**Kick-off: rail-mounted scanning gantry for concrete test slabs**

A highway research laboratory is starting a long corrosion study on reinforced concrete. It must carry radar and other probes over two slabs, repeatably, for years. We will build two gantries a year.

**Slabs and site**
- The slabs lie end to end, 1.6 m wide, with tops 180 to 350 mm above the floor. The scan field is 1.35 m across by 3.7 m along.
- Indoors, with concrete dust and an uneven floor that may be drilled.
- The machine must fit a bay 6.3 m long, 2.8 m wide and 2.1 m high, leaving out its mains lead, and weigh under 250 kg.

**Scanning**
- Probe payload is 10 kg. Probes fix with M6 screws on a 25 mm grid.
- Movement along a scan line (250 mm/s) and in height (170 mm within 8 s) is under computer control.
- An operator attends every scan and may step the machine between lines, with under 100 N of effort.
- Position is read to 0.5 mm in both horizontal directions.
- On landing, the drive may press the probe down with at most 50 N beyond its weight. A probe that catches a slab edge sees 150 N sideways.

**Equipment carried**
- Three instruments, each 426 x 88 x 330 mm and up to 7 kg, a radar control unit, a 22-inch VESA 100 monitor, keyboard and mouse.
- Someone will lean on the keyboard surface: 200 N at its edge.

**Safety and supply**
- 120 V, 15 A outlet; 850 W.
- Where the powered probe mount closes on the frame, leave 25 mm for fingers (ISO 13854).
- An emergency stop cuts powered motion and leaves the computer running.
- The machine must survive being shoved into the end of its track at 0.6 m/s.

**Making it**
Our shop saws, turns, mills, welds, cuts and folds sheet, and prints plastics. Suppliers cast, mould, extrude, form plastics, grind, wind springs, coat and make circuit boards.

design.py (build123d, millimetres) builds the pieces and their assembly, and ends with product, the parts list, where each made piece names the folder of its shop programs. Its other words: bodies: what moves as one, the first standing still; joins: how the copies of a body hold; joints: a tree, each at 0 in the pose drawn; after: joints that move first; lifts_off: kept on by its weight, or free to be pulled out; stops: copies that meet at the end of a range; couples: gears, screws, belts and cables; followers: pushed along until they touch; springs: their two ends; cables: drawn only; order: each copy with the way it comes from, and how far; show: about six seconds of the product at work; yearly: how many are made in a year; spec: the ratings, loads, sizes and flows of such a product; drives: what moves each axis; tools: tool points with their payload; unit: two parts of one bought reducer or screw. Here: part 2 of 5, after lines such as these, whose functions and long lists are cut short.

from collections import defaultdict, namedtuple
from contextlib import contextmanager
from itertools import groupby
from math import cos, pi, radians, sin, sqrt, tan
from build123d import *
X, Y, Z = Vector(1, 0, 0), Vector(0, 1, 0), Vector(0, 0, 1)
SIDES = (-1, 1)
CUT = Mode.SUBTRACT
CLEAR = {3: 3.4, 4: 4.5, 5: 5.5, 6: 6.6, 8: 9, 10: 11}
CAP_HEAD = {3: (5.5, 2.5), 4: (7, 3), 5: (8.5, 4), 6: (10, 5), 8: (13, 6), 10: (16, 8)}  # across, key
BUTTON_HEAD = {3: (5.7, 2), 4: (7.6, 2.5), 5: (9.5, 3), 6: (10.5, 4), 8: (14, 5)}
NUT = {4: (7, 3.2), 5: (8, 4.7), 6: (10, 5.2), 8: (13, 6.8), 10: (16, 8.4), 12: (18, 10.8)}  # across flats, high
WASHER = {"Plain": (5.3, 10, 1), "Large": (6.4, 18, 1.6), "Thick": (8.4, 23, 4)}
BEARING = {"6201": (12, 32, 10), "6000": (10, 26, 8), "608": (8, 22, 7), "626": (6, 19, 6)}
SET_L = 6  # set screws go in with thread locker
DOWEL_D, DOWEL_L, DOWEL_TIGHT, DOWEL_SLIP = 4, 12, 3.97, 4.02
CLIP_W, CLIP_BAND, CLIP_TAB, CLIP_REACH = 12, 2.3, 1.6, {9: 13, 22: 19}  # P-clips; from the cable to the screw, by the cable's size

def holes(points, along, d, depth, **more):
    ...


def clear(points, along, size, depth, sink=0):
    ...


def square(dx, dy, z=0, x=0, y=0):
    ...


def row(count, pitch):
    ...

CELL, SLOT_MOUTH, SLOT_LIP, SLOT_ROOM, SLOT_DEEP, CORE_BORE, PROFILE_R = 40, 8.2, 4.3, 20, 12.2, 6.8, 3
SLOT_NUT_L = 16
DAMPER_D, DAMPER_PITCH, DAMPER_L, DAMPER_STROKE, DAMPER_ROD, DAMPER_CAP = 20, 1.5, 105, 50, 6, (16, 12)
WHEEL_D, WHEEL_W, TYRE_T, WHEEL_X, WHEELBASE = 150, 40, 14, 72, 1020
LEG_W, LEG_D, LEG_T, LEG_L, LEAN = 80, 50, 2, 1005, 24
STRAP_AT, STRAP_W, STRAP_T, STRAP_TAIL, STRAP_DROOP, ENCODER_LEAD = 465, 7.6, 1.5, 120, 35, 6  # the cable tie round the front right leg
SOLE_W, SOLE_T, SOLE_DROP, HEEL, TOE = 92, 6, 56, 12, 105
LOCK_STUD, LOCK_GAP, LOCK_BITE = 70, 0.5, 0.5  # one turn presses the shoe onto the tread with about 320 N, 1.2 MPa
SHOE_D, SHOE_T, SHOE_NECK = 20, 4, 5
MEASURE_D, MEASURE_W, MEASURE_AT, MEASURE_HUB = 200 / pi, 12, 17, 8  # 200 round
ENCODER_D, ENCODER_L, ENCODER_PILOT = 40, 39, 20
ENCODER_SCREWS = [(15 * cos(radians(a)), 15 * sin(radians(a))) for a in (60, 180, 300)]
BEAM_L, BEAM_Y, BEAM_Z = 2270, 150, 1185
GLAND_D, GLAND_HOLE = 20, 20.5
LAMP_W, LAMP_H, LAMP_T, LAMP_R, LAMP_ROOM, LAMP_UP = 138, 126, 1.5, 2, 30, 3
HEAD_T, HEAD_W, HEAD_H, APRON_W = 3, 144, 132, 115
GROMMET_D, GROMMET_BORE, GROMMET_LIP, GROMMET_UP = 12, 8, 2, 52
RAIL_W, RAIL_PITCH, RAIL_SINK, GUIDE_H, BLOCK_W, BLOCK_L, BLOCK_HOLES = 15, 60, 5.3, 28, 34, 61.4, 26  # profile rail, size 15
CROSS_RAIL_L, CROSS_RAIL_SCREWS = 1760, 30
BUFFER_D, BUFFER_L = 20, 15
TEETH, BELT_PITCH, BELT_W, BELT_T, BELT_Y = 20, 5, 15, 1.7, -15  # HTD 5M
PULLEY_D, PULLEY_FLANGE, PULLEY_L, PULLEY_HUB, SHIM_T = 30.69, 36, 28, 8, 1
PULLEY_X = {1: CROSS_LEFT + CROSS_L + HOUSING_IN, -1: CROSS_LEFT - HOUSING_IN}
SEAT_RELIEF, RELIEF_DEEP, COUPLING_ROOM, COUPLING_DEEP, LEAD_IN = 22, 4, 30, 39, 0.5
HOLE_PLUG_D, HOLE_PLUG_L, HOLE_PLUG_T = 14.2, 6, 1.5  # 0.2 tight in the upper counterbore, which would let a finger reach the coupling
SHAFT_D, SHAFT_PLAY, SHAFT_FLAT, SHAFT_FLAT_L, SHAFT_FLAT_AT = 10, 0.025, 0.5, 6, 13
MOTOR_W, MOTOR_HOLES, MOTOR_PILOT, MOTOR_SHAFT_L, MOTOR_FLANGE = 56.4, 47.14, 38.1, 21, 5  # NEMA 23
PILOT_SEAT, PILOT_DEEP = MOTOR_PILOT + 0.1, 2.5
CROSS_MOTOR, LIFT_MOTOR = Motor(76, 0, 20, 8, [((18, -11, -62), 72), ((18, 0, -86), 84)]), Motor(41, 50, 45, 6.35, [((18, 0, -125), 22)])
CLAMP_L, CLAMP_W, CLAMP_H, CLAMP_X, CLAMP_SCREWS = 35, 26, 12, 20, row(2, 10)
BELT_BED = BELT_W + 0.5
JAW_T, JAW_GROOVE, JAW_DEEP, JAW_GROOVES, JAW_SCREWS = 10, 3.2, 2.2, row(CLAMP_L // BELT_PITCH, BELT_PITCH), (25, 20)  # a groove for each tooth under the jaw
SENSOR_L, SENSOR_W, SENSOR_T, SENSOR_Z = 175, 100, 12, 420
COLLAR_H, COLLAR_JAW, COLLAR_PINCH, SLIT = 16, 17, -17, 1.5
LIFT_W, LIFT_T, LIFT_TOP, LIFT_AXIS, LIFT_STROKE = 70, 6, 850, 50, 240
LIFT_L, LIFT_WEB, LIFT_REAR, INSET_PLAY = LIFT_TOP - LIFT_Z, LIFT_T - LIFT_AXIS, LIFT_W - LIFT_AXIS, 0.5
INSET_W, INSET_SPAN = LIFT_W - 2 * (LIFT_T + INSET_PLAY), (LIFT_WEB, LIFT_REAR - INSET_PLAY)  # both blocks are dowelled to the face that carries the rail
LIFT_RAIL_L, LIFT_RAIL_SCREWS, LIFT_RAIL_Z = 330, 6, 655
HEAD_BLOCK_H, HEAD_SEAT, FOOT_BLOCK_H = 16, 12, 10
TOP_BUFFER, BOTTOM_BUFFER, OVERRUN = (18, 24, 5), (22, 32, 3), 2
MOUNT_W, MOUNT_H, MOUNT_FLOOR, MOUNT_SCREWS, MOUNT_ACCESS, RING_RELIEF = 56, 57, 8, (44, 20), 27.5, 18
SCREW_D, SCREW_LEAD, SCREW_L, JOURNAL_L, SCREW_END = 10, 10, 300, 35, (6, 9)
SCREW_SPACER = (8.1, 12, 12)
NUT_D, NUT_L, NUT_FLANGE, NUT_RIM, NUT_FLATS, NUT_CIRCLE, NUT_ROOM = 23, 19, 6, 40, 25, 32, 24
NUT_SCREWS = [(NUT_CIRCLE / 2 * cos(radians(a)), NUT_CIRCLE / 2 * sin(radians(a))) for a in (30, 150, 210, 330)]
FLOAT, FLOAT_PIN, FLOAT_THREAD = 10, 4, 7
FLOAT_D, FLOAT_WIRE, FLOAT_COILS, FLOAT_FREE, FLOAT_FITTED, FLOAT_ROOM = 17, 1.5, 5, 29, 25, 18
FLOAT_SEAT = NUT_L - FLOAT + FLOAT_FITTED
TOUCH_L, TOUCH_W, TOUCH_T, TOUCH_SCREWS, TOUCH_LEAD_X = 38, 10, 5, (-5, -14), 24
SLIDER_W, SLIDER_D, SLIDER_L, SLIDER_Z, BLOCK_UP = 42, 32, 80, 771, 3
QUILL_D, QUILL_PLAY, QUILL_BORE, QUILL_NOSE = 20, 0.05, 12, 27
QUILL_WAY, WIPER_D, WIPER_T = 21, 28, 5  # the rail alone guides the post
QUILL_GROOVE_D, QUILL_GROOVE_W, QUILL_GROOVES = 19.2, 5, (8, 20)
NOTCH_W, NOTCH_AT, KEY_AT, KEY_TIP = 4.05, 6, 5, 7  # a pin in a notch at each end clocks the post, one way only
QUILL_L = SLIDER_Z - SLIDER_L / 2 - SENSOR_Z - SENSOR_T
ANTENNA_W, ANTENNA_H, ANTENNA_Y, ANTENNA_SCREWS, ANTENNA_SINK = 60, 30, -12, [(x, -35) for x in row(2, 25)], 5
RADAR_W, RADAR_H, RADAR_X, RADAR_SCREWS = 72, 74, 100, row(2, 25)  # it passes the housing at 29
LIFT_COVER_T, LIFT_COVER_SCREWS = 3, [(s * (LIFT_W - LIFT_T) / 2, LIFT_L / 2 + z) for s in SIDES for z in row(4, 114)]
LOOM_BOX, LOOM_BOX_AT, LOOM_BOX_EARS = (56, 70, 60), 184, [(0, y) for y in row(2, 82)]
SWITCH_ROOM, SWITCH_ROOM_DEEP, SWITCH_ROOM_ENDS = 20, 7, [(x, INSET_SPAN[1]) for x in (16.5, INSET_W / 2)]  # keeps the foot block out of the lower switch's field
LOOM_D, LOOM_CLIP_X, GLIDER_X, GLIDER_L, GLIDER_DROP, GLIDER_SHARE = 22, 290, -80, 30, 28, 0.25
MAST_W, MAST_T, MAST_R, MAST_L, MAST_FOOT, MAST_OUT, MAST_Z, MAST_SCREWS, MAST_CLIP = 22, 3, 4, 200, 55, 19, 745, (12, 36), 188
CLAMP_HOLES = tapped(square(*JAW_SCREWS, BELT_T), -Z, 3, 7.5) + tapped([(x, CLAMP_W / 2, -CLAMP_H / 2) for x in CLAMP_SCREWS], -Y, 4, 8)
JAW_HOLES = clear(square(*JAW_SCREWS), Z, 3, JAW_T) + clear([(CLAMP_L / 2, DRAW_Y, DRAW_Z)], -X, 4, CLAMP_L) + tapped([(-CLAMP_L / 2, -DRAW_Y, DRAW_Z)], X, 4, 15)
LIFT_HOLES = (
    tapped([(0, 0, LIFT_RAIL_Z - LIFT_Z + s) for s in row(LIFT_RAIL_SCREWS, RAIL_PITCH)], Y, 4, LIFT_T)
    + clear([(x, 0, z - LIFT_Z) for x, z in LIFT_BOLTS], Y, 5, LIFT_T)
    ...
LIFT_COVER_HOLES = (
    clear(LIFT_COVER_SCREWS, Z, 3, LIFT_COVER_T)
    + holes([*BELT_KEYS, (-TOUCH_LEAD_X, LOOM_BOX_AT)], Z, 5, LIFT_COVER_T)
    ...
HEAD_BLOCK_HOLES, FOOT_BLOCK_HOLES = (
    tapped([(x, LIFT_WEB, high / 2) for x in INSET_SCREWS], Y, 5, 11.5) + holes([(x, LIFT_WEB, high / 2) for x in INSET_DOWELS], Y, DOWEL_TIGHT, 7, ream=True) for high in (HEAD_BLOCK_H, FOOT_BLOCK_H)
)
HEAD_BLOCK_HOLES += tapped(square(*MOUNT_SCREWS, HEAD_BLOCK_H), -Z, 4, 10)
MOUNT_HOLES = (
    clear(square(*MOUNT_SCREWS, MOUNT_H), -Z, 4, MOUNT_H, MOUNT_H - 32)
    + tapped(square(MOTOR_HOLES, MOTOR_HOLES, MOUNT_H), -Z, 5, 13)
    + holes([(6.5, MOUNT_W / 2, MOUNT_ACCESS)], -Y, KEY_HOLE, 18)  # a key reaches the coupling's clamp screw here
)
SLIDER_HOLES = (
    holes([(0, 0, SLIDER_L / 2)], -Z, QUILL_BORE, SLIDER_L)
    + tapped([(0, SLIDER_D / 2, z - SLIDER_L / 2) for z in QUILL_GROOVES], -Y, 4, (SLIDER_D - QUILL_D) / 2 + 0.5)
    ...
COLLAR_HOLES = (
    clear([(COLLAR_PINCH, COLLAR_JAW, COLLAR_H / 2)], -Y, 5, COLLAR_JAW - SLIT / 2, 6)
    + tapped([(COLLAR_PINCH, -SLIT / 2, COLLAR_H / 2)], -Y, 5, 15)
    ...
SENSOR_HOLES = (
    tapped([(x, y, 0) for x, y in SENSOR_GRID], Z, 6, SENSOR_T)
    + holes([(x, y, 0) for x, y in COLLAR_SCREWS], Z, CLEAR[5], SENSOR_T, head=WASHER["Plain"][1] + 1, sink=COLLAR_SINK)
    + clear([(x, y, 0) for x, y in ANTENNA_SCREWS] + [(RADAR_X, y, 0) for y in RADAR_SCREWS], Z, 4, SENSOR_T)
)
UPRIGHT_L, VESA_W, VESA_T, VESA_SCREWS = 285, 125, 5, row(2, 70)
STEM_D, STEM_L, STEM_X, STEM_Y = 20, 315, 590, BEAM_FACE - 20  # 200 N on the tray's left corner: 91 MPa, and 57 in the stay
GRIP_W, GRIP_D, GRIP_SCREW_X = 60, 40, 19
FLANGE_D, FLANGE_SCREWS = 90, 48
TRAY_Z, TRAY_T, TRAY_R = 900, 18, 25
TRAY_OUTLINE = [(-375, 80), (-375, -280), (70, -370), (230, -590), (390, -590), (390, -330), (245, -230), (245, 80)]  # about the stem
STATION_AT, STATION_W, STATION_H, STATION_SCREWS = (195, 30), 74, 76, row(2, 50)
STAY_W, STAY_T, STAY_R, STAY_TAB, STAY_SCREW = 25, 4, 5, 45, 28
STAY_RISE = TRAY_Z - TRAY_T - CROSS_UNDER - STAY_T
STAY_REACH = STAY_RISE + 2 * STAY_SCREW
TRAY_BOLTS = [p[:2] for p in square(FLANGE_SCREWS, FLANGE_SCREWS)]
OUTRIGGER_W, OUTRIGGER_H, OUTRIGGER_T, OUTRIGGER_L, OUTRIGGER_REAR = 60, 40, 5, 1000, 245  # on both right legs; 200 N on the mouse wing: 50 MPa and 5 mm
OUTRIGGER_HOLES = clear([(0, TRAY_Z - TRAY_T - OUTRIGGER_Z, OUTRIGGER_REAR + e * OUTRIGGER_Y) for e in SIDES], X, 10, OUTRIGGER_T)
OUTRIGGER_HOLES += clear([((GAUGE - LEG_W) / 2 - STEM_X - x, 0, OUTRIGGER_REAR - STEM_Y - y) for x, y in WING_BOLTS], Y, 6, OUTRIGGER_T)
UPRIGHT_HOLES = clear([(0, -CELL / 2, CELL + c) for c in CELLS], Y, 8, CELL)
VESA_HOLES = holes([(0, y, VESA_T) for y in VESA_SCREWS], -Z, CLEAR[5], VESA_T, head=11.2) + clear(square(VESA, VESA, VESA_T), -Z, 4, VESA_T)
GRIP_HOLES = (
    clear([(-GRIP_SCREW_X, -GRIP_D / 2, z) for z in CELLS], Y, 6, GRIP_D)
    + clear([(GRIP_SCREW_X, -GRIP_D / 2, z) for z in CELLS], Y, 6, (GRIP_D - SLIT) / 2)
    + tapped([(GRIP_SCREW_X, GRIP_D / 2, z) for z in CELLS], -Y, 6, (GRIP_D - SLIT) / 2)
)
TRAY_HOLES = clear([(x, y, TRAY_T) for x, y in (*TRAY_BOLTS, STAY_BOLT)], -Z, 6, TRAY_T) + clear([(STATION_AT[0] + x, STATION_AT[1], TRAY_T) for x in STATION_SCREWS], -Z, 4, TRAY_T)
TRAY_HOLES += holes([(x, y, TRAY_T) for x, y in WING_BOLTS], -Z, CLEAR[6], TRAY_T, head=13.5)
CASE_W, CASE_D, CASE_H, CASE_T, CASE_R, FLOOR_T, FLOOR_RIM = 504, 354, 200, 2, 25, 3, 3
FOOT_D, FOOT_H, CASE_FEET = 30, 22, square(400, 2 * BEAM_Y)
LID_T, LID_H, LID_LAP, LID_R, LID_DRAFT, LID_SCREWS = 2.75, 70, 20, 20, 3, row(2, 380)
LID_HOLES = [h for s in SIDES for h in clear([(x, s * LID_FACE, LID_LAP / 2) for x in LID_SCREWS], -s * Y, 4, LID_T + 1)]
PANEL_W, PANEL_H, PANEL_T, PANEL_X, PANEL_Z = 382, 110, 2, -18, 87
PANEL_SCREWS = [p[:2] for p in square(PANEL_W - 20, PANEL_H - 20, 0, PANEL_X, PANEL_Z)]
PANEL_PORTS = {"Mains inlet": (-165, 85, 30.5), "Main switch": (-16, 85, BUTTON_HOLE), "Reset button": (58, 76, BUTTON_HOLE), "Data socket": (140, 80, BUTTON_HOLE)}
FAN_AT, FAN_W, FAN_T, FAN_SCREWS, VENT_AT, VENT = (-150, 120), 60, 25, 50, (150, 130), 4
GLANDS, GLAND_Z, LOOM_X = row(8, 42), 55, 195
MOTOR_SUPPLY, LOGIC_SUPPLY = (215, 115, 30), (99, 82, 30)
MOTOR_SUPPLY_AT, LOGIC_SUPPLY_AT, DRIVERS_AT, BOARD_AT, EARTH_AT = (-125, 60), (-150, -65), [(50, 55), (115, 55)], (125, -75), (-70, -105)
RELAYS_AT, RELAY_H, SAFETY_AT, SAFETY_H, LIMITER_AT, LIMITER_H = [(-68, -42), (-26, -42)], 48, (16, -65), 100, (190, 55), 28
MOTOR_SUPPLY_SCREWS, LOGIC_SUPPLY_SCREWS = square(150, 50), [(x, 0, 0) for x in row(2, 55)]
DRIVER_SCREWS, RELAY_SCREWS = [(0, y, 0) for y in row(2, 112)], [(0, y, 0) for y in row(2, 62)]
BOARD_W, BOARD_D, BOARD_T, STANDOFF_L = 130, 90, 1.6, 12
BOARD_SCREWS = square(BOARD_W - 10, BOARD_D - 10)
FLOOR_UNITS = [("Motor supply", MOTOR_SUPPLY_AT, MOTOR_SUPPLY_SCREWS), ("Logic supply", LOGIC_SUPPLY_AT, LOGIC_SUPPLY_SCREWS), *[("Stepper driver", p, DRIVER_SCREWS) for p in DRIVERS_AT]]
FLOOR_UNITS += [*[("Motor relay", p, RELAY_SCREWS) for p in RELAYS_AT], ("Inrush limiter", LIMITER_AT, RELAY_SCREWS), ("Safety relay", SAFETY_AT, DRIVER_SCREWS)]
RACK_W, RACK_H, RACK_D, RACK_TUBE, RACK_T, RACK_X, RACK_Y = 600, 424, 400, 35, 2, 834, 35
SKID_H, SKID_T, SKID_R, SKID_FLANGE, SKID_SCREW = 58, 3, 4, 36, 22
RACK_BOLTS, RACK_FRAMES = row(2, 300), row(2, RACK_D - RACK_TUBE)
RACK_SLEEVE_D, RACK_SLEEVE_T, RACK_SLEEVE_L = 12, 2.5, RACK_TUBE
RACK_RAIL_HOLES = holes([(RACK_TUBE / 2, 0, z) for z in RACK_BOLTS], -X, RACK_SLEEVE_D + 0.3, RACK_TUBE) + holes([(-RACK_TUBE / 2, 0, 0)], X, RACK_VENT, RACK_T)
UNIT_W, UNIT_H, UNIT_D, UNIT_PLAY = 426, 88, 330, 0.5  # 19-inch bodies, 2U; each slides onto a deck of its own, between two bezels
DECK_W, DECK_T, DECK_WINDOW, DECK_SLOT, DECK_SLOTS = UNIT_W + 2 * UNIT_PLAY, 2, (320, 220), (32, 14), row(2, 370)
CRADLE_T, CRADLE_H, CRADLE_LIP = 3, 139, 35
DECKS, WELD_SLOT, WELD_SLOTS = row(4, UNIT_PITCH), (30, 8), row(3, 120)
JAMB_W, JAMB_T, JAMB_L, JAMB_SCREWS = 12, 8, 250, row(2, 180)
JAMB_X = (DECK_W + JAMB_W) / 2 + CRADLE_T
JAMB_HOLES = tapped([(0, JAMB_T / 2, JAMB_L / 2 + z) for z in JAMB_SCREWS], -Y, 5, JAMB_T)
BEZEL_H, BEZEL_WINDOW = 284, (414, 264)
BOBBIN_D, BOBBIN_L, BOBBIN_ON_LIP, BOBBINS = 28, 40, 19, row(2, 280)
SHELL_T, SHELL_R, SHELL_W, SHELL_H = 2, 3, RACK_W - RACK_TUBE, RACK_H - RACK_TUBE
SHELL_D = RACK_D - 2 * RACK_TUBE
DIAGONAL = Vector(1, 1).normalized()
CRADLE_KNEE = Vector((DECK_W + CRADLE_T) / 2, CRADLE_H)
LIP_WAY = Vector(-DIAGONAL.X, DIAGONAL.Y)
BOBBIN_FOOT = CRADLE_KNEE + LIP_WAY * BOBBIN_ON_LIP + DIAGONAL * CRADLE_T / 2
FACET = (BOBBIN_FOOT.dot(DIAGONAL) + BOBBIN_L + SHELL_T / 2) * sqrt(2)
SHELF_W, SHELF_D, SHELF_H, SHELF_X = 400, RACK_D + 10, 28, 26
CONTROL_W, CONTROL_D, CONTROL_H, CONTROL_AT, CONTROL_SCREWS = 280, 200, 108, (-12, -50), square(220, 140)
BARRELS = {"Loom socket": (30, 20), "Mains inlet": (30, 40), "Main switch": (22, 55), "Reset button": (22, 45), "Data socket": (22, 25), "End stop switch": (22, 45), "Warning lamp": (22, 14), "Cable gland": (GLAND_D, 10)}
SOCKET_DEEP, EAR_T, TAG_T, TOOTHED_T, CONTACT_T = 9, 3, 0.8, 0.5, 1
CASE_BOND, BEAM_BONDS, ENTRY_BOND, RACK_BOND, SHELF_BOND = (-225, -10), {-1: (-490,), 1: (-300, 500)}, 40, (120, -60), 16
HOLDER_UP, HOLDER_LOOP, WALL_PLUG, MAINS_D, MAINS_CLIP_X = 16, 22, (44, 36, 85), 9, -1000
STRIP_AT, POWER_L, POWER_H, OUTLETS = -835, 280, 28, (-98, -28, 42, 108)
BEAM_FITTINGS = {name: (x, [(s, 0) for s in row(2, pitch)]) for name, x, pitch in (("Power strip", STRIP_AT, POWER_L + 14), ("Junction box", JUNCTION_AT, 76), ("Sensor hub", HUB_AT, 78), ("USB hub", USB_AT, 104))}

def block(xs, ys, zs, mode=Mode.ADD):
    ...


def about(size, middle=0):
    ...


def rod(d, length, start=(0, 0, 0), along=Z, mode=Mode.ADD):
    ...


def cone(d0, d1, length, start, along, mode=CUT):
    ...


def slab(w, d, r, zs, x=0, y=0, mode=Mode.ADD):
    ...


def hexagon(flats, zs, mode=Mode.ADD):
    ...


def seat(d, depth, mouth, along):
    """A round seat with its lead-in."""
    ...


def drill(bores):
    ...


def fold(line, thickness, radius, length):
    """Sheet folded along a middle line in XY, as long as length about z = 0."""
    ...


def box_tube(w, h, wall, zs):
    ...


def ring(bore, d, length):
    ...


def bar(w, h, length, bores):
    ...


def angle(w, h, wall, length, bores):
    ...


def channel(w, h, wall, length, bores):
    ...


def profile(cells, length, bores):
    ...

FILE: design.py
def make_belt_clamp():
    with BuildPart() as clamp:
        block(about(CLAMP_L), about(CLAMP_W), (-CLAMP_H, BELT_T))
        block(about(CLAMP_L), about(BELT_BED), (0, BELT_T), CUT)  # the jaw seats on the lands beside the belt, and holds it by its teeth
        drill(CLAMP_HOLES)
    return clamp.part


def make_belt_jaw():
    with BuildPart() as jaw:
        block(about(CLAMP_L), about(CLAMP_W), (0, JAW_T))
        for x in JAW_GROOVES:  # HTD 5M teeth
            block(about(JAW_GROOVE, x), about(CLAMP_W), (0, JAW_DEEP), CUT)
        drill(JAW_HOLES)
    return jaw.part


# Lift and sensor holder


def make_lift_housing():
    return channel(LIFT_W, LIFT_W, LIFT_T, LIFT_L, LIFT_HOLES)


def make_lift_cover():
    with BuildPart() as cover:
        slab(LIFT_W, LIFT_L - 1, 2, (0, LIFT_COVER_T), y=LIFT_L / 2)
        drill(LIFT_COVER_HOLES)
    return cover.part


def make_loom_mast():
    low, high = MAST_T / 2, MAST_OUT - MAST_T / 2
    with BuildPart() as mast:
        fold([(0, low), (MAST_FOOT, low), (MAST_FOOT + high - low, high), (MAST_L, high)], MAST_T, MAST_R, MAST_W)
        drill(clear([(s, 0, 0) for s in MAST_SCREWS], Y, 4, MAST_T) + clear([(MAST_CLIP, MAST_OUT, 0)], -Y, 5, MAST_T))
    return mast.part


def make_head_block():
    with BuildPart() as head:
        block(about(INSET_W), INSET_SPAN, (0, HEAD_BLOCK_H))
        seat(BEARING["608"][1], HEAD_SEAT, (0, 0, HEAD_BLOCK_H), -Z)
        rod(RING_RELIEF, HEAD_BLOCK_H, mode=CUT)
        drill(HEAD_BLOCK_HOLES)
    return head.part


def make_foot_block():
    with BuildPart() as foot:
        block(about(INSET_W), INSET_SPAN, (0, FOOT_BLOCK_H))
        seat(QUILL_WAY, FOOT_BLOCK_H, (0, 0, FOOT_BLOCK_H), -Z)
        seat(WIPER_D, WIPER_T, (0, 0, 0), Z)
        with BuildSketch(Plane.XY.offset(FOOT_BLOCK_H)):
            SlotCenterPoint(*SWITCH_ROOM_ENDS[::-1], SWITCH_ROOM)
        extrude(amount=-SWITCH_ROOM_DEEP, mode=CUT)
        drill(FOOT_BLOCK_HOLES)
    return foot.part


def make_motor_mount():
    _, outer, wide = BEARING["608"]
    with BuildPart() as mount:
        block(about(MOUNT_W), about(MOUNT_W), (0, MOUNT_H))
        seat(outer, 2 * wide - HEAD_SEAT, (0, 0, 0), Z)  # centres on the upper bearing and holds both down
        rod(RING_RELIEF, MOUNT_H, mode=CUT)
        rod(COUPLING_ROOM, MOUNT_H, (0, 0, MOUNT_FLOOR), mode=CUT)
        seat(PILOT_SEAT, PILOT_DEEP, (0, 0, MOUNT_H), -Z)  # NEMA 23
        drill(MOUNT_HOLES)
    return mount.part


def make_screw_spacer():
    return ring(*SCREW_SPACER)


def make_slider():
    with BuildPart() as slider:
        Box(SLIDER_W, SLIDER_D, SLIDER_L)
        seat(NUT_ROOM, NUT_L + 1, (0, 0, SLIDER_L / 2), -Z)
        rod(FLOAT_ROOM, FLOAT_SEAT, (0, 0, SLIDER_L / 2), -Z, CUT)
        seat(QUILL_D, QUILL_NOSE, (0, 0, -SLIDER_L / 2), Z)
        drill(SLIDER_HOLES)
    return slider.part


def make_sensor_post():
    with BuildPart() as post:
        rod(QUILL_D - QUILL_PLAY, QUILL_L + QUILL_NOSE)
        chamfer(post.edges().filter_by(GeomType.CIRCLE), LEAD_IN)
        for z in QUILL_GROOVES:  # the set screws seat here
            rod(QUILL_D, QUILL_GROOVE_W, (0, 0, QUILL_L + z - QUILL_GROOVE_W / 2), mode=CUT)
        rod(QUILL_GROOVE_D, QUILL_NOSE - 1, (0, 0, QUILL_L))
        rod(QUILL_BORE, QUILL_L + QUILL_NOSE, mode=CUT)
        with BuildSketch(Plane.YZ):
            with Locations((0, 0), (0, QUILL_L + QUILL_NOSE)):
                SlotCenterToCenter(2 * NOTCH_AT, NOTCH_W, rotation=90)
        extrude(amount=QUILL_D, mode=CUT)
    return post.part


def make_post_clamp():
    with BuildPart() as clamp:
        block(about(LIFT_W), (-LIFT_AXIS, COLLAR_JAW), (0, COLLAR_H))
        seat(QUILL_D, COLLAR_H, (0, 0, COLLAR_H), -Z)
        block((-LIFT_W / 2, 0), about(SLIT), (0, COLLAR_H), CUT)
        drill(COLLAR_HOLES)
    return clamp.part


def make_sensor_plate():
    with BuildPart() as plate:
        block((-LIFT_W / 2, SENSOR_L - LIFT_W / 2), about(SENSOR_W), (0, SENSOR_T))
        drill(SENSOR_HOLES)
    return plate.part


# Console


def make_monitor_upright():
    return profile(1, UPRIGHT_L, UPRIGHT_HOLES)


def make_monitor_plate():
    with BuildPart() as plate:
        slab(VESA_W, VESA_W, 8, (0, VESA_T))
        drill(VESA_HOLES)
    return plate.part


def make_stem_clamp():
    with BuildPart() as clamp:
        Box(GRIP_W, GRIP_D, GRIP_W)
        seat(STEM_D, GRIP_W, (0, 0, GRIP_W / 2), -Z)
        block((0, GRIP_W / 2), about(SLIT), about(GRIP_W), CUT)
        drill(GRIP_HOLES)
    return clamp.part


def make_tray_stem():
    with BuildPart() as stem:
        rod(STEM_D, STEM_L)
    return stem.part


def make_stem_flange():
    with BuildPart() as flange:
        rod(FLANGE_D, SOLE_T)
        drill(clear(TRAY_BOLTS, Z, 6, SOLE_T))
    return flange.part


def make_keyboard_tray():
    with BuildPart() as tray:
        with BuildSketch() as outline:
            Polygon(*TRAY_OUTLINE, align=None)
            fillet(outline.vertices(), TRAY_R)
        extrude(amount=TRAY_T)
        drill(TRAY_HOLES)
    return tray.part


def make_tray_stay():
    low, high, tail = STAY_T / 2, STAY_T / 2 + STAY_RISE, STAY_TAB - STAY_SCREW
    with BuildPart() as stay:
        fold([(-tail, low), (STAY_SCREW, low), (STAY_REACH - STAY_SCREW, high), (STAY_REACH + tail, high)], STAY_T, STAY_R, STAY_W)
        drill(clear([(0, 0, 0), (STAY_REACH, STAY_RISE, 0)], Y, 6, STAY_T))
    return stay.part


def make_tray_outrigger():
    return angle(OUTRIGGER_W, OUTRIGGER_H, OUTRIGGER_T, OUTRIGGER_L, OUTRIGGER_HOLES)


# Control case


def make_case_floor():
    with BuildPart() as floor:
        slab(CASE_W + 2 * FLOOR_RIM, CASE_D + 2 * FLOOR_RIM, CASE_R + FLOOR_RIM, (-FLOOR_T, 0))
        drill(clear(CASE_FEET, -Z, 6, FLOOR_T))
        drill(clear([Vector(place) + p for _, place, points in FLOOR_UNITS for p in points] + [EARTH_AT, CASE_BOND], -Z, 4, FLOOR_T))
        drill(holes([Vector(BOARD_AT) + p for p in BOARD_SCREWS], -Z, 4.2, FLOOR_T))  # clinch standoffs M3
    return floor.part


def case_wall(side):
    x, y = (CASE_W - CASE_T) / 2, side * (CASE_D - CASE_T) / 2
    fold([(-x, 0), (-x, y), (x, y), (x, 0)], CASE_T, CASE_R - CASE_T, CASE_H)
    drill(wall_holes(side, [(x, CASE_H - LID_LAP / 2) for x in LID_SCREWS], 5.4))  # clinch nuts M4


def wall_holes(side, points, d):
    return holes([(x, side * CASE_D / 2, z - CASE_H / 2) for x, z in points], -side * Y, d, CASE_T)


def make_case_front():
    with BuildPart() as wall:
        case_wall(-1)
        drill(wall_holes(-1, PANEL_SCREWS, CLEAR[4]) + [h for x, z, d in PANEL_PORTS.values() for h in wall_holes(-1, [(x, z)], d)])
    return wall.part


def make_case_rear():
    with BuildPart() as wall:
        case_wall(1)
        drill(wall_holes(1, [(x, GLAND_Z) for x in GLANDS], GLAND_HOLE) + wall_holes(1, [p[:2] for p in square(FAN_SCREWS, FAN_SCREWS, 0, *FAN_AT)], CLEAR[4]))
        drill(wall_holes(1, [(LOOM_X, GLAND_Z)], BARRELS["Loom socket"][0] + 0.5))
        with BuildSketch(Plane.XZ.offset(-CASE_D / 2)):
            for (x, z), count in ((FAN_AT, 5), (VENT_AT, 11)):
                with Locations(*[(x + s, z - CASE_H / 2) for s in row(count, 2 * VENT)]):
                    SlotOverall(FAN_SCREWS, VENT, rotation=90)
        extrude(amount=CASE_T, mode=CUT)
    return wall.part


def lid_body(wall, past=0):
    """The lid's inside, grown by wall. Its taper seats on the upper edge of the case."""
    grown = wall + (LID_LAP + past) * tan(radians(LID_DRAFT))
    with BuildPart() as body:
        with BuildSketch(Plane.XY.offset(-past)):
            RectangleRounded(CASE_W + 2 * grown, CASE_D + 2 * grown, CASE_R + grown)
        extrude(amount=past + LID_H - LID_T + wall, taper=LID_DRAFT)
        fillet(body.edges().group_by(Axis.Z)[-1], LID_R + wall)
    return body.part


def make_case_lid():
    outside, inside = lid_body(LID_T), lid_body(0)
    with BuildPart() as lid:
        add(outside)
        add(inside, mode=CUT)
        drill(LID_HOLES)
    return lid.part


def make_case_panel():
    with BuildPart() as panel:
        slab(PANEL_W, PANEL_H, 5, (0, PANEL_T), PANEL_X, PANEL_Z)
        drill(clear(PANEL_SCREWS, Z, 4, PANEL_T) + [h for x, z, d in PANEL_PORTS.values() for h in holes([(x, z)], Z, d, PANEL_T)])
    return panel.part


def make_case_foot():
    return ring(CLEAR[6], FOOT_D, FOOT_H)


def make_interface_board():
    with BuildPart() as board:
        block(about(BOARD_W), about(BOARD_D), (0, BOARD_T))
        drill(holes(BOARD_SCREWS, Z, 3.2, BOARD_T))
    return board.part


# Instrument rack


def mitred(length):
    """The outer side of the frame lies toward +x."""
    box_tube(RACK_TUBE, RACK_TUBE, RACK_T, about(length))
    for s in SIDES:
        split(bisect_by=Plane((0, 0, s * (length - RACK_TUBE) / 2), z_dir=(1, 0, -s)))


def make_rack_rail():
    with BuildPart() as tube:
        mitred(RACK_W)
        drill(RACK_RAIL_HOLES)
    return tube.part


def make_rack_sleeve():
    return ring(RACK_SLEEVE_D - 2 * RACK_SLEEVE_T, RACK_SLEEVE_D, RACK_SLEEVE_L)


def make_rack_stile():
    with BuildPart() as tube:
        mitred(RACK_H)
    return tube.part


def make_rack_shell():
    half = [(SHELL_W / 2, 0), (SHELL_W / 2, FACET - SHELL_W / 2), (FACET - SHELL_H / 2, SHELL_H / 2)]
    top = BOBBIN_FOOT + DIAGONAL * BOBBIN_L
    with BuildPart() as shell:
        fold(half + [(-x, y) for x, y in half[::-1]], SHELL_T, SHELL_R, SHELL_D)
        drill([h for s in SIDES for h in clear([(s * top.X, top.Y, z) for z in BOBBINS], (s, 1, 0), 6, SHELL_T)])
        drill(clear([(-(SHELL_W + SHELL_T) / 2, -RACK_BOND[1], RACK_BOND[0])], X, 4, SHELL_T))
    return shell.part


def make_cradle_plate():
    half = [CRADLE_KNEE + LIP_WAY * CRADLE_LIP, CRADLE_KNEE]
    with BuildPart() as plate:
        fold(half + [(p.X, -p.Y) for p in half[::-1]], CRADLE_T, SKID_R, UNIT_D)
        with BuildSketch(Plane.YZ.offset(DECK_W / 2)):
            with Locations(*[(y, z) for y in DECKS[1:-1] for z in WELD_SLOTS]):
                SlotOverall(*WELD_SLOT, rotation=90)
        extrude(amount=CRADLE_T, mode=CUT)
        drill([h for s in SIDES for h in clear([(BOBBIN_FOOT.X, s * BOBBIN_FOOT.Y, z) for z in BOBBINS], (-1, -s, 0), 6, CRADLE_T)])
    return plate.part


def make_cradle_deck():
    with BuildPart() as deck:
        with BuildSketch():
            RectangleRounded(DECK_W, UNIT_D, 2)
            RectangleRounded(*DECK_WINDOW, 20, mode=CUT)
            with Locations(*[(x, y) for x in DECK_SLOTS for y in BOBBINS]):  # a key reaches the shock mounts here
                SlotOverall(*DECK_SLOT, mode=CUT)
        extrude(amount=DECK_T)
    return deck.part


def make_cradle_jamb():
    return bar(JAMB_W, JAMB_T, JAMB_L, JAMB_HOLES)


def make_cradle_bezel():
    with BuildPart() as bezel:
        slab(2 * JAMB_X + JAMB_W, BEZEL_H, 6, (0, DECK_T))
        slab(*BEZEL_WINDOW, 3, (0, DECK_T), mode=CUT)
        drill(clear([(s * JAMB_X, y) for s in SIDES for y in JAMB_SCREWS], Z, 5, DECK_T))
    return bezel.part


def make_rack_skid():
    with BuildPart() as skid:
        fold([(-SKID_FLANGE, SKID_T / 2), (0, SKID_T / 2), (0, SKID_H - SKID_T / 2), (SKID_FLANGE, SKID_H - SKID_T / 2)], SKID_T, SKID_R, RACK_D)
        drill(clear([(-SKID_SCREW, 0, RACK_Y + s * BEAM_Y) for s in SIDES], Y, 6, SKID_T) + clear([(SKID_SCREW, SKID_H, z) for z in RACK_FRAMES], -Y, 6, SKID_T))
    return skid.part


def make_rack_shelf():
    edge = (SHELF_D - SHELL_T) / 2
    with BuildPart() as shelf:
        fold([(-edge, SHELF_H), (-edge, SHELL_T / 2), (edge, SHELL_T / 2), (edge, SHELF_H)], SHELL_T, SHELL_R, SHELF_W)
        drill(clear([(y, 0, x - SHELF_X) for x in RACK_BOLTS for y in RACK_FRAMES], Y, 6, SHELL_T))
        drill(clear([(CONTROL_AT[1] + y, 0, CONTROL_AT[0] + x - SHELF_X) for x, y, _ in CONTROL_SCREWS], Y, 4, SHELL_T))
        drill(clear([(-SHELF_D / 2, SHELF_BOND, -SHELF_X)], X, 4, SHELL_T))
    return shelf.part


# Standard parts


def make_cap_screw(size, length):
    head, key = CAP_HEAD[size]
    with BuildPart() as screw:
        rod(head, size)
        rod(size, length, along=-Z)
        hexagon(key, (size / 2, size), CUT)
    return screw.part


def make_button_screw(size, length):
    head, key = BUTTON_HEAD[size]
    with BuildPart() as screw:
        rod(head, 0.15 * size)
        cone(head, 0.6 * head, 0.4 * size, (0, 0, 0.15 * size), Z, Mode.ADD)
        rod(size, length, along=-Z)
        hexagon(key, (0.2 * size, size), CUT)
    return screw.part


def make_sunk_screw(size, length):
    with BuildPart() as screw:
        cone(2.24 * size, size, 0.62 * size, (0, 0, 0), -Z, Mode.ADD)
        rod(size, length, along=-Z)
        hexagon(BUTTON_HEAD[size][1], (-0.4 * size, 0), CUT)
    return screw.part


def make_shoulder_screw():
    with BuildPart() as screw:
        rod(7, 3)
        rod(FLOAT_PIN, NUT_FLANGE + FLOAT, along=-Z)
        rod(3, NUT_FLANGE + FLOAT + FLOAT_THREAD, along=-Z)
        hexagon(2, (1.5, 3), CUT)
    return screw.part


def make_nut(size, high=None):
    with BuildPart() as nut:
        hexagon(NUT[size][0], (0, high or NUT[size][1]))
        Hole(size / 2)
    return nut.part


def make_fine_nut(size):
    return make_nut(size, size / 2)


def make_lock_nut(size):
    flats, high = NUT[size]
    with BuildPart() as nut:
        hexagon(flats, (0, high))
        cone(0.94 * flats, 0.8 * flats, 0.3 * size, (0, 0, high), Z, Mode.ADD)
        Hole(size / 2)
    return nut.part


def make_thick_washer():
    return ring(*WASHER["Thick"])


def make_plain_washer():
    return ring(*WASHER["Plain"])


def make_slot_nut(size):
    """The origin lies in the profile's face; the slot runs along x."""
    half = [(3.9, -1.3), (3.9, -SLOT_LIP), (6.8, -SLOT_LIP), (6.8, -8), (4.5, -10.3)]
    with BuildPart() as nut:
        with BuildSketch(Plane.YZ):
            Polygon(*half[::-1], *[(-u, v) for u, v in half], align=None)
        extrude(amount=SLOT_NUT_L / 2, both=True)
        Hole(size / 2)
    return nut.part


def make_inner_ring(kind):
    bore, outer, wide = BEARING[kind]
    return ring(bore, bore + 0.32 * (outer - bore), wide)


def make_outer_ring(kind):
    bore, outer, wide = BEARING[kind]
    with BuildPart() as part:
        rod(outer, wide)
        rod(bore + 0.32 * (outer - bore) + 0.1, wide, mode=CUT)
        for z in (0, wide - 0.3):  # the seals lie below the faces
            rod(outer - 0.25 * (outer - bore), 0.3, (0, 0, z), mode=CUT)
    return part.part


def make_large_washer():
    return ring(*WASHER["Large"])


def make_switch_washer():
    return ring(13, 37, 3)


def make_shim():
    return ring(SHAFT_D + 0.1, 14, SHIM_T)


def make_lamp_spacer():
    return ring(5.3, 10, LAMP_ROOM)


def make_standoff():
    return ring(3, 4.2, STANDOFF_L)


def make_dowel(length=DOWEL_L):
    with BuildPart() as pin:
        rod(DOWEL_D, length)
        chamfer(pin.edges().filter_by(GeomType.CIRCLE), 0.4)
    return pin.part


def make_clinch_nut():
    with BuildPart() as nut:
        rod(7.9, 2)
        rod(5.4, 0.9, along=-Z)
        Hole(2)
    return nut.part


def make_spring_stud():
    with BuildPart() as stud:
        rod(6.5, 1)
        rod(5, 10)
        rod(8, 1, (0, 0, 10))
    return stud.part


def make_toothed_washer():
    return ring(4.3, 8, TOOTHED_T)


def make_contact_washer():
    return ring(4.1, 14, CONTACT_T)


def make_grommet():
    with BuildPart() as grommet:
        for z in (0, -HEAD_T - GROMMET_LIP):
            rod(GROMMET_D + 2 * GROMMET_LIP, GROMMET_LIP, (0, 0, z))
        fillet(grommet.edges(), 0.4 * GROMMET_LIP)
        rod(GROMMET_D, HEAD_T, along=-Z)
        Hole(GROMMET_BORE / 2)
        fillet(grommet.edges().filter_by(GeomType.CIRCLE).filter_by(lambda e: abs(e.radius - GROMMET_BORE / 2) < 0.01), 0.2 * GROMMET_LIP)
    return grommet.part


def make_leg_plug():
    with BuildPart() as plug:
        slab(LEG_W, LEG_D, 2 * LEG_T, (0, 4))
        slab(LEG_W - 2 * LEG_T, LEG_D - 2 * LEG_T, LEG_T, (-9, 0))
        slab(LEG_W - 4 * LEG_T, LEG_D - 4 * LEG_T, LEG_T, (-9, 0), mode=CUT)
    return plug.part


def make_hole_plug():
    with BuildPart() as plug:
        rod(HOLE_PLUG_D, HOLE_PLUG_L, along=-Z)
        chamfer(plug.edges().sort_by(Axis.Z)[0], LEAD_IN)
        rod(HOLE_PLUG_D + 2 * HOLE_PLUG_T, HOLE_PLUG_T)
        rod(HOLE_PLUG_D - 2 * HOLE_PLUG_T, HOLE_PLUG_L, along=-Z, mode=CUT)
    return plug.part


def make_cable_holder():
    """The origin lies in the profile's face; the slot and the cables run along x."""
    with BuildPart() as holder:
        block(about(8), about(14), (-SLOT_LIP - 3, -SLOT_LIP))
        rod(8, SLOT_LIP, along=-Z)
        slab(16, 22, 3, (0, HOLDER_UP - HOLDER_LOOP / 2))
        rod(HOLDER_LOOP + 3, 5, (-2.5, 0, HOLDER_UP - 0.5), X)
        rod(HOLDER_LOOP, 5, (-2.5, 0, HOLDER_UP - 0.5), X, CUT)
    return holder.part


def make_p_clip(d):
    """The origin is under the screw; the cable runs along y, on the side of +x."""
    start = (CLIP_REACH[d], -CLIP_W / 2, d / 2 + CLIP_BAND)
    with BuildPart() as clip:
        block((-CLIP_W / 2, CLIP_REACH[d]), about(CLIP_W), (0, CLIP_TAB))
        fillet(clip.edges().filter_by(Axis.Z).group_by(Axis.X)[0], 4)
        rod(d + 2 * CLIP_BAND - 0.2, CLIP_W, start, Y)
        rod(d, CLIP_W, start, Y, CUT)
        rod(5.3, CLIP_TAB, mode=CUT)
    return clip.part


def make_loom_glider():
    """The origin lies in the profile's face; the slot runs along x."""
    with BuildPart() as glider:
        block(about(GLIDER_L), about(SLOT_MOUTH - 0.3), (-SLOT_LIP, GLIDER_DROP + 10))
        fillet(glider.edges().filter_by(Axis.Y).group_by(Axis.Z)[-1], 12)
        block(about(GLIDER_L), about(SLOT_ROOM - 1), (-SLOT_LIP - 3.2, -SLOT_LIP))
        block(about(GLIDER_L), about(SLOT_ROOM - 1), (0.3, 3))
        rod(10, SLOT_MOUTH, (0, -SLOT_MOUTH / 2, GLIDER_DROP), Y, CUT)
    return glider.part

def make_cable_tie():
    """It lies round a leg and the encoder's lead at +x; the tail hangs from its head."""
    lead_x, head = (LEG_W + ENCODER_LEAD) / 2, Vector(-LEG_W / 2 - 5, 8 - LEG_D / 2, STRAP_W / 2)
    with BuildPart() as tie:
        for grown, mode in ((STRAP_T, Mode.ADD), (0, CUT)):
            slab(LEG_W + 2 * grown, LEG_D + 2 * grown, 2 * LEG_T + grown, (0, STRAP_W), mode=mode)
            slab(2 * (ENCODER_LEAD + grown), ENCODER_LEAD + 1 + 2 * grown, 3, (0, STRAP_W), lead_x - ENCODER_LEAD / 2, mode=mode)
        block(about(8, head.X), about(12, head.Y), (0, STRAP_W))
        with Locations(Pos(head) * Rot(0, STRAP_DROOP, 0)):
            Box(STRAP_T, STRAP_W, STRAP_TAIL, align=(Align.CENTER, Align.CENTER, Align.MAX))
    return tie.part


def make_wall_plug():
    """NEMA 5-15P with the ground-fault interrupter; the origin is where the cord enters."""
    w, d, h = WALL_PLUG
    with BuildPart() as plug:
        cone(13, 22, 20, (0, 0, 0), Z, Mode.ADD)
        slab(w, d, 6, (20, h))
        for x in row(2, 12.7):
            block(about(1.5, x), about(6.35, -4), (h, h + 16))
        rod(4.75, 21, (0, 7.9, h))
        for x in row(2, 18):  # test and reset
            block(about(12, x), (0, d / 2 + 2), (46, 56))
    return plug.part


def make_buffer():
    with BuildPart() as buffer:
        rod(BUFFER_D, BUFFER_L)
        fillet(buffer.edges().sort_by(Axis.Z)[-1], 2)
        rod(6, 10, along=-Z)
    return buffer.part


def make_damper():
    """The origin is the face from which the rod stands out."""
    with BuildPart() as damper:
        rod(DAMPER_D, DAMPER_L, along=-Z)
        chamfer(damper.edges().filter_by(GeomType.CIRCLE), 1)
        rod(DAMPER_ROD, DAMPER_STROKE + 20, along=-Z, mode=CUT)
        hexagon(6, (-DAMPER_L, 5 - DAMPER_L), CUT)
    return damper.part


def make_damper_rod():
    with BuildPart() as plunger:
        rod(*DAMPER_CAP, (0, 0, DAMPER_STROKE))
        fillet(plunger.edges().sort_by(Axis.Z)[-1], 1)
        rod(DAMPER_ROD, DAMPER_STROKE + 20, (0, 0, DAMPER_STROKE), -Z)
    return plunger.part


def make_damper_nut():
    with BuildPart() as nut:
        hexagon(24, (0, 6))
        Hole(DAMPER_D / 2)
    return nut.part


def make_top_buffer():
    return ring(*TOP_BUFFER)


def make_bottom_buffer():
    return ring(*BOTTOM_BUFFER)


def make_shock_mount():
    with BuildPart() as mount:
        rod(BOBBIN_D, BOBBIN_L)
        for z in (0, BOBBIN_L - 9):
            rod(6, 9, (0, 0, z), mode=CUT)
    return mount.part


def make_rack_bumper():
    with BuildPart() as bumper:
        cone(22, 18, 10, (0, 0, 0), Z, Mode.ADD)
    return bumper.part


def make_lid_grip():
    with BuildPart() as grip:
        slab(80, 16, 5, (0, 10))
        fillet(grip.edges().group_by(Axis.Z)[-1], 3)
    return grip.part


def make_lock_knob():
    """The origin is the stud's tip."""
    with BuildPart() as knob:
        with BuildSketch(Plane.XY.offset(LOCK_STUD + 8)):
            Circle(12.5)
            with PolarLocations(15, 6):
                Circle(4.5, mode=CUT)
        extrude(amount=9)
        rod(12, 8, (0, 0, LOCK_STUD))
        rod(6, LOCK_STUD)
    return knob.part


def make_lock_shoe():
    """The origin is the stud's tip."""
    with BuildPart() as shoe:
        rod(SHOE_D, SHOE_T, along=-Z)
        fillet(shoe.edges().sort_by(Axis.Z)[0], 1)
        cone(SHOE_D - 4, 10, SHOE_NECK, (0, 0, 0), Z, Mode.ADD)
        rod(6, SHOE_NECK, mode=CUT)
    return shoe.part


def make_clamping_lever():
    with BuildPart() as lever:
        with BuildSketch(Plane.XZ):
            Polygon((0, 16), (63, 36), (63, 44), (0, 30), align=None)
        extrude(amount=5.5, both=True)
        fillet(lever.edges(), 2.5)
        rod(13.5, 8)
        rod(18, 24, (0, 0, 8))
        rod(8, 16, along=-Z)
    return lever.part


# Running gear and drives


def make_wheel_tyre():
    with BuildPart() as tyre:
        rod(WHEEL_D, WHEEL_W)
        fillet(tyre.edges().filter_by(GeomType.CIRCLE), 8)
        rod(WHEEL_D - 2 * TYRE_T, WHEEL_W, mode=CUT)
    return tyre.part


def make_wheel_centre():
    _, outer, wide = BEARING["6201"]
    with BuildPart() as centre:
        rod(WHEEL_D - 2 * TYRE_T, WHEEL_W)
        for face, way in ((0, Z), (WHEEL_W, -Z)):
            cone(110, 104, 15, (0, 0, face), way)
        rod(46, WHEEL_W)
        rod(outer - 4, WHEEL_W, mode=CUT)
        for z in (0, WHEEL_W - wide):
            rod(outer - 0.06, wide, (0, 0, z), mode=CUT)
    return centre.part


def make_travel_encoder():
    with BuildPart() as case:
        rod(ENCODER_D, ENCODER_L)
        rod(ENCODER_PILOT, 5, along=-Z)
        rod(6.1, 25, (0, 0, -5), mode=CUT)
        for p in ENCODER_SCREWS:
            rod(3, 7, p, mode=CUT)
    return case.part


def make_encoder_shaft():
    with BuildPart() as shaft:
        rod(6, 40, (0, 0, 20), -Z)
        block((2.5, 3), about(6), (-20, -8), CUT)
    return shaft.part


def make_measuring_wheel():
    with BuildPart() as wheel:
        rod(MEASURE_D, MEASURE_W, (0, 0, -MEASURE_AT), -Z)
        rod(16, MEASURE_HUB, (0, 0, -MEASURE_AT))
        rod(6, 30, along=-Z, mode=CUT)
        rod(4, 8, (0, 0, MEASURE_HUB / 2 - MEASURE_AT), X, CUT)
    return wheel.part


def make_set_screw():
    with BuildPart() as screw:
        rod(4, SET_L, along=-Z)
        hexagon(2, (-2.5, 0), CUT)
    return screw.part


def rail_section(play):
    w, waist, h = RAIL_W / 2 + play, 5.5 + play, RAIL_W
    half = [(w, -play), (w, 0.45 * h), (waist, 0.58 * h), (waist, 0.68 * h), (w, 0.8 * h), (w, h + play)]
    with BuildSketch(Plane.YZ) as section:
        Polygon(*half, *[(-u, v) for u, v in half[::-1]], align=None)
    return section.sketch


def guide_rail(length, count):
    section = rail_section(0)
    with BuildPart() as rail:
        extrude(section, length / 2, both=True)
        drill(holes([(x, 0, RAIL_W) for x in row(count, RAIL_PITCH)], -Z, CLEAR[4], RAIL_W, head=7.5, sink=RAIL_SINK))
    return rail.part


def make_cross_rail():
    return guide_rail(CROSS_RAIL_L, CROSS_RAIL_SCREWS)


def make_lift_rail():
    return guide_rail(LIFT_RAIL_L, LIFT_RAIL_SCREWS)


def make_cross_block():
    section = rail_section(0.05)
    with BuildPart() as runner:
        block(about(39.4), about(BLOCK_W), (4.3, GUIDE_H))
        block(about(BLOCK_L), about(BLOCK_W - 1), (4.3, GUIDE_H - 1.2))  # end caps with their wipers
        extrude(section, BLOCK_L / 2, both=True, mode=CUT)
        for p in square(BLOCK_HOLES, BLOCK_HOLES, GUIDE_H):
            rod(4, 5, p, -Z, CUT)
    return runner.part


def make_lift_block():
    return make_cross_block()


def make_pulley():
    """The origin is the hub's end."""
    with BuildPart() as pulley:
        with BuildSketch(Plane.XY.offset(PULLEY_HUB)):
            Circle(PULLEY_D / 2)
            with PolarLocations(PULLEY_D / 2 - 0.6, TEETH):
                Circle(1.6, mode=CUT)
        extrude(amount=PULLEY_L - PULLEY_HUB)
        for z in (PULLEY_HUB, PULLEY_L - 1.5):
            rod(PULLEY_FLANGE, 1.5, (0, 0, z))
        rod(23, PULLEY_HUB)
        rod(SHAFT_D, PULLEY_L, mode=CUT)
        rod(4, 12, (0, 0, PULLEY_HUB / 2), X, CUT)
    return pulley.part


def make_belt():
    span = PULLEY_X[1] - PULLEY_X[-1]
    with BuildPart() as belt:
        with BuildSketch():
            SlotCenterToCenter(span, PULLEY_D + 2 * BELT_T)
            SlotCenterToCenter(span, PULLEY_D, mode=CUT)
        extrude(amount=BELT_W / 2, both=True)
    return belt.part


def coupling(d, length, bore, shaft):
    with BuildPart() as part:
        rod(d, length)
        for z in row(3, 3):  # the cuts that let it flex
            rod(d, 0.8, (0, 0, length / 2 + z - 0.4), mode=CUT)
        rod(d - 4, length)
        rod(bore, length / 2 - 1, mode=CUT)
        rod(shaft, length / 2 + 1, (0, 0, length), -Z, CUT)
        for z in (0, length - 7):
            block((0, d / 2), about(1), (z, z + 7), CUT)
    return part.part


def make_cross_coupling():
    return coupling(25, 30, SHAFT_D, CROSS_MOTOR.shaft)


def make_lift_coupling():
    return coupling(20, 25, SCREW_END[0], LIFT_MOTOR.shaft)


def motor(size):
    """The flange's face lies on z = 0 and the body below; the plugs point along +x."""
    tail = size.stack + size.brake + size.encoder
    with BuildPart() as case:
        slab(MOTOR_W, MOTOR_W, 4, (-MOTOR_FLANGE, 0))
        with BuildSketch(Plane.XY.offset(-size.stack)) as stack:
            Rectangle(MOTOR_W, MOTOR_W)
            chamfer(stack.vertices(), 16)
        extrude(amount=size.stack - MOTOR_FLANGE)
        if size.brake:
            rod(MOTOR_W - 2, size.brake, (0, 0, -size.stack), -Z)
        rod(MOTOR_W - 6, size.encoder, (0, 0, -tail))
        chamfer(case.edges().group_by(Axis.Z)[0], 2)
        rod(MOTOR_PILOT, 1.6)
        rod(size.shaft + 0.1, tail - 4, (0, 0, 1.6), -Z, CUT)
        rod(31, size.stack - 28, (0, 0, -14), -Z, CUT)  # the stator's bore
        for p in square(MOTOR_HOLES, MOTOR_HOLES):
            rod(5.1, MOTOR_FLANGE, p, -Z, CUT)
        for start, length in size.plugs:
            rod(15, length, start, X)
    return case.part


def make_cross_motor():
    return motor(CROSS_MOTOR)


def make_lift_motor():
    return motor(LIFT_MOTOR)


def rotor(size):
    with BuildPart() as shaft:
        rod(size.shaft, MOTOR_SHAFT_L + size.stack + size.brake + 10, (0, 0, MOTOR_SHAFT_L), -Z)
        rod(30.6, size.stack - 28.2, (0, 0, -14.1), -Z)
        block((size.shaft / 2 - 0.5, size.shaft), about(size.shaft), (6, MOTOR_SHAFT_L), CUT)
    return shaft.part


def make_cross_rotor():
    return rotor(CROSS_MOTOR)


def make_lift_rotor():
    return rotor(LIFT_MOTOR)


def make_ball_screw():
    """The origin is the shoulder under the bearings."""
    with BuildPart() as screw:
        rod(SCREW_D, SCREW_L, along=-Z)
        chamfer(screw.edges().sort_by(Axis.Z)[0], LEAD_IN)
        rod(BEARING["608"][0], JOURNAL_L)
        rod(*SCREW_END, (0, 0, JOURNAL_L))
    return screw.part


def make_ball_nut():
    with BuildPart() as nut:
        rod(NUT_RIM, NUT_FLANGE)
        block(about(NUT_RIM), about(NUT_FLATS), (0, NUT_FLANGE), Mode.INTERSECT)
        rod(NUT_D, NUT_L, along=-Z)
        Hole(SCREW_D / 2 + 0.05)
        for p in NUT_SCREWS:
            rod(CLEAR[4], NUT_FLANGE, p, mode=CUT)
    return nut.part


def make_float_spring():
    return ring(FLOAT_D - 2 * FLOAT_WIRE, FLOAT_D, FLOAT_FITTED)


def make_post_wiper():
    with BuildPart() as wiper:
        rod(WIPER_D + 0.08, WIPER_T)
        rod(QUILL_D, WIPER_T, mode=CUT)
        cone(QUILL_D, QUILL_D + 3, WIPER_T - 1, (0, 0, 1), Z)
    return wiper.part


# Sensors and controls


def proximity_switch(d, length):
    """The origin is the sensing face."""
    with BuildPart() as switch:
        rod(d, length)
        rod(0.6 * d, 6, (0, 0, length))
    return switch.part


def make_cross_switch():
    return proximity_switch(12, 55)


def make_lift_switch():
    return proximity_switch(8, 25)


def make_touch_switch():
    """It lies on z = 0, and senses toward -z at its +x end."""
    with BuildPart() as switch:
        slab(TOUCH_L, TOUCH_W, 1, (0, TOUCH_T))
        drill(holes([(x, 0, TOUCH_T) for x in TOUCH_SCREWS], -Z, CLEAR[3], TOUCH_T, head=6.75))
    return switch.part


def enclosure(size, sockets, d=4, r=3):
    """A bought unit's box on z = 0, with tapped holes in its underside."""
    slab(size[0], size[1], r, (0, size[2]))
    for p in sockets:
        rod(d, SOCKET_DEEP, p, mode=CUT)


def make_antenna():
    with BuildPart() as antenna:
        slab(ANTENNA_W, ANTENNA_W, 10, (-ANTENNA_H, 0), y=ANTENNA_Y)
        fillet(antenna.edges().group_by(Axis.Z)[0], 6)
        for p in ANTENNA_SCREWS:
            rod(4, SOCKET_DEEP, p, -Z, CUT)
    return antenna.part


def make_radar_head():
    with BuildPart() as head:
        enclosure((RADAR_W, RADAR_W, RADAR_H), [(0, y) for y in RADAR_SCREWS], r=5)
        fillet(head.edges().group_by(Axis.Z)[-1], 2)
        rod(14, 12, (0, RADAR_W / 2, RADAR_H - 20), Y)
    return head.part


def make_stop_station():
    with BuildPart() as station:
        enclosure((STATION_W, STATION_W, STATION_H), [(x, 0) for x in STATION_SCREWS], r=10)
        fillet(station.edges().group_by(Axis.Z)[-1], 8)
        for x in row(2, 24):  # cable entries
            rod(19, 18, (x, STATION_W / 2, 30), Y)
        rod(34, 14, (0, 0, STATION_H))
        rod(20, 14, (0, 0, STATION_H), mode=CUT)
    return station.part


def make_station_button():
    with BuildPart() as button:
        rod(40, 14, (0, 0, 20))
        fillet(button.edges().sort_by(Axis.Z)[-1], 7)
        rod(20, 20)
    return button.part


def make_end_button():
    return make_station_button()


def make_ring_nut(size):
    with BuildPart() as nut:
        hexagon(size + 6, (0, 5))
        Hole(size / 2)
    return nut.part


def make_earth_tag():
    with BuildPart() as tag:
        rod(8, TAG_T)
        block((0, 16), about(4), (0, TAG_T))
        Hole(2.15)
    return tag.part


def make_end_stop_switch():
    with BuildPart() as switch:
        rod(30, 14)
        rod(20, 14, mode=CUT)
        rod(*BARRELS["End stop switch"], along=-Z)
    return switch.part


def make_warning_lamp():
    with BuildPart() as lamp:
        rod(44, 16)
        fillet(lamp.edges().sort_by(Axis.Z)[-1], 12)
        rod(*BARRELS["Warning lamp"], along=-Z)
    return lamp.part


def make_main_switch():
    with BuildPart() as switch:
        slab(92, 92, 5, (0, 6))
        rod(*BARRELS["Main switch"], along=-Z)
        rod(8, 6, mode=CUT)
    return switch.part


def make_switch_handle():
    with BuildPart() as handle:
        rod(44, 10, (0, 0, 6))
        slab(70, 16, 7, (10, 32), x=6)
        rod(8, 6)
    return handle.part


def make_reset_button():
    with BuildPart() as button:
        rod(30, 10)
        rod(23, 13)
        rod(*BARRELS["Reset button"], along=-Z)
    return button.part


def make_mains_inlet():
    with BuildPart() as inlet:
        rod(56, 5)
        rod(40, 16)
        rod(*BARRELS["Mains inlet"], along=-Z)
        rod(26, 14, (0, 0, 2), mode=CUT)
    return inlet.part


def make_mains_plug():
    with BuildPart() as plug:
        rod(26, 16, (0, 0, 2))
        rod(34, 30, (0, 0, 18))
        cone(34, 14, 18, (0, 0, 48), Z, Mode.ADD)
    return plug.part


def make_data_socket():
    with BuildPart() as socket:
        rod(30, 6)
        rod(20, 24)
        rod(*BARRELS["Data socket"], along=-Z)
    return socket.part


def make_cable_gland():
    with BuildPart() as part:
        rod(23, 24)
        fillet(part.edges().sort_by(Axis.Z)[-1], 4)
        hexagon(25, (0, 5))
        rod(*BARRELS["Cable gland"], along=-Z)
        Hole(6.5)
    return part.part


def supply(size, sockets):
    """The terminals lie on the step at +x."""
    with BuildPart() as case:
        enclosure(size, sockets, r=1)
        block((size[0] / 2 - 14, size[0] / 2), about(size[1] - 6), (14, size[2]), CUT)
        for y in row(int(size[1] // 12), 9.5):
            block((size[0] / 2 - 13, size[0] / 2 - 1), about(1.5, y), (14, 22))
            block(about(size[0] / 3), about(3, y), (size[2] - 1, size[2]), CUT)
    return case.part


def make_motor_supply():
    return supply(MOTOR_SUPPLY, MOTOR_SUPPLY_SCREWS)


def make_logic_supply():
    return supply(LOGIC_SUPPLY, LOGIC_SUPPLY_SCREWS)


def eared(w, d, h, screws, size=4):
    """A bought unit's box on a flat foot, with a hole in each ear."""
    slab(w, d, 3, (0, h))
    reach = Vector(screws[1])
    slab(max(w, 2 * reach.X + 12), max(d, 2 * reach.Y + 12), 3, (0, EAR_T))
    drill(clear(screws, Z, size, EAR_T))


def make_stepper_driver():
    with BuildPart() as driver:
        eared(34, 102, 66, DRIVER_SCREWS)
        for y in row(2, 48):  # plug-in terminals
            block(about(12), about(42, y), (66, 78))
        for y in row(8, 11):  # cooling fins
            block((-17, -12), about(6, y), (6, 66), CUT)
    return driver.part


def make_motor_relay():
    with BuildPart() as relay:
        eared(34, 50, RELAY_H, RELAY_SCREWS)
    return relay.part


def make_safety_relay():
    with BuildPart() as relay:
        eared(22.5, 99, SAFETY_H, DRIVER_SCREWS)
        for y in row(2, 54):  # the plug-in terminals lie outside these seams
            block(about(22.5), about(1, y), (SAFETY_H - 20, SAFETY_H), CUT)
    return relay.part


def make_inrush_limiter():
    with BuildPart() as limiter:
        eared(34, 50, LIMITER_H, RELAY_SCREWS)
    return limiter.part


def make_fan():
    with BuildPart() as fan:
        slab(FAN_W, FAN_W, 4, (0, FAN_T))
        rod(FAN_W - 3, FAN_T, mode=CUT)
        with Locations((0, 0, FAN_T / 2)):
            with PolarLocations(20, 7):
                Box(18, 16, 1, rotation=(40, 0, 0))
        rod(28, FAN_T - 4, (0, 0, 2))
        drill(clear(square(FAN_SCREWS, FAN_SCREWS), Z, 4, FAN_T))
    return fan.part


def make_power_strip():
    with BuildPart() as strip:
        eared(POWER_L, CELL, POWER_H, BEAM_FITTINGS["Power strip"][1], 5)
        for x in OUTLETS:
            rod(20, 12, (x, 0, POWER_H), -Z, CUT)
    return strip.part


def plug_top(w, d, h):
    with BuildPart() as plug:
        slab(w, d, 6, (0, h))
        fillet(plug.edges().group_by(Axis.Z)[-1], 4)
        rod(20, 12, along=-Z)
    return plug.part


def make_strip_plug():
    return plug_top(40, 32, 34)


def make_adapter():
    return plug_top(56, 38, 42)


def make_junction_box():
    with BuildPart() as box:
        eared(62, CELL, 60, BEAM_FITTINGS["Junction box"][1], 5)
        slab(60, CELL - 2, 3, (60, 70))  # its lid
    return box.part


def make_usb_hub():
    with BuildPart() as hub:
        eared(90, CELL, 30, BEAM_FITTINGS["USB hub"][1], 5)
        for x in row(4, 20):
            block(about(13, x), (-CELL / 2, 9 - CELL / 2), about(6, 16), CUT)
    return hub.part


def make_loom_box():
    with BuildPart() as box:
        eared(*LOOM_BOX, LOOM_BOX_EARS, 3)
    return box.part


def make_loom_socket():
    with BuildPart() as socket:
        rod(40, 6)
        rod(32, 36)
        rod(*BARRELS["Loom socket"], along=-Z)
    return socket.part


def make_sensor_hub():
    with BuildPart() as hub:
        eared(64, CELL, 36, BEAM_FITTINGS["Sensor hub"][1], 5)
    return hub.part
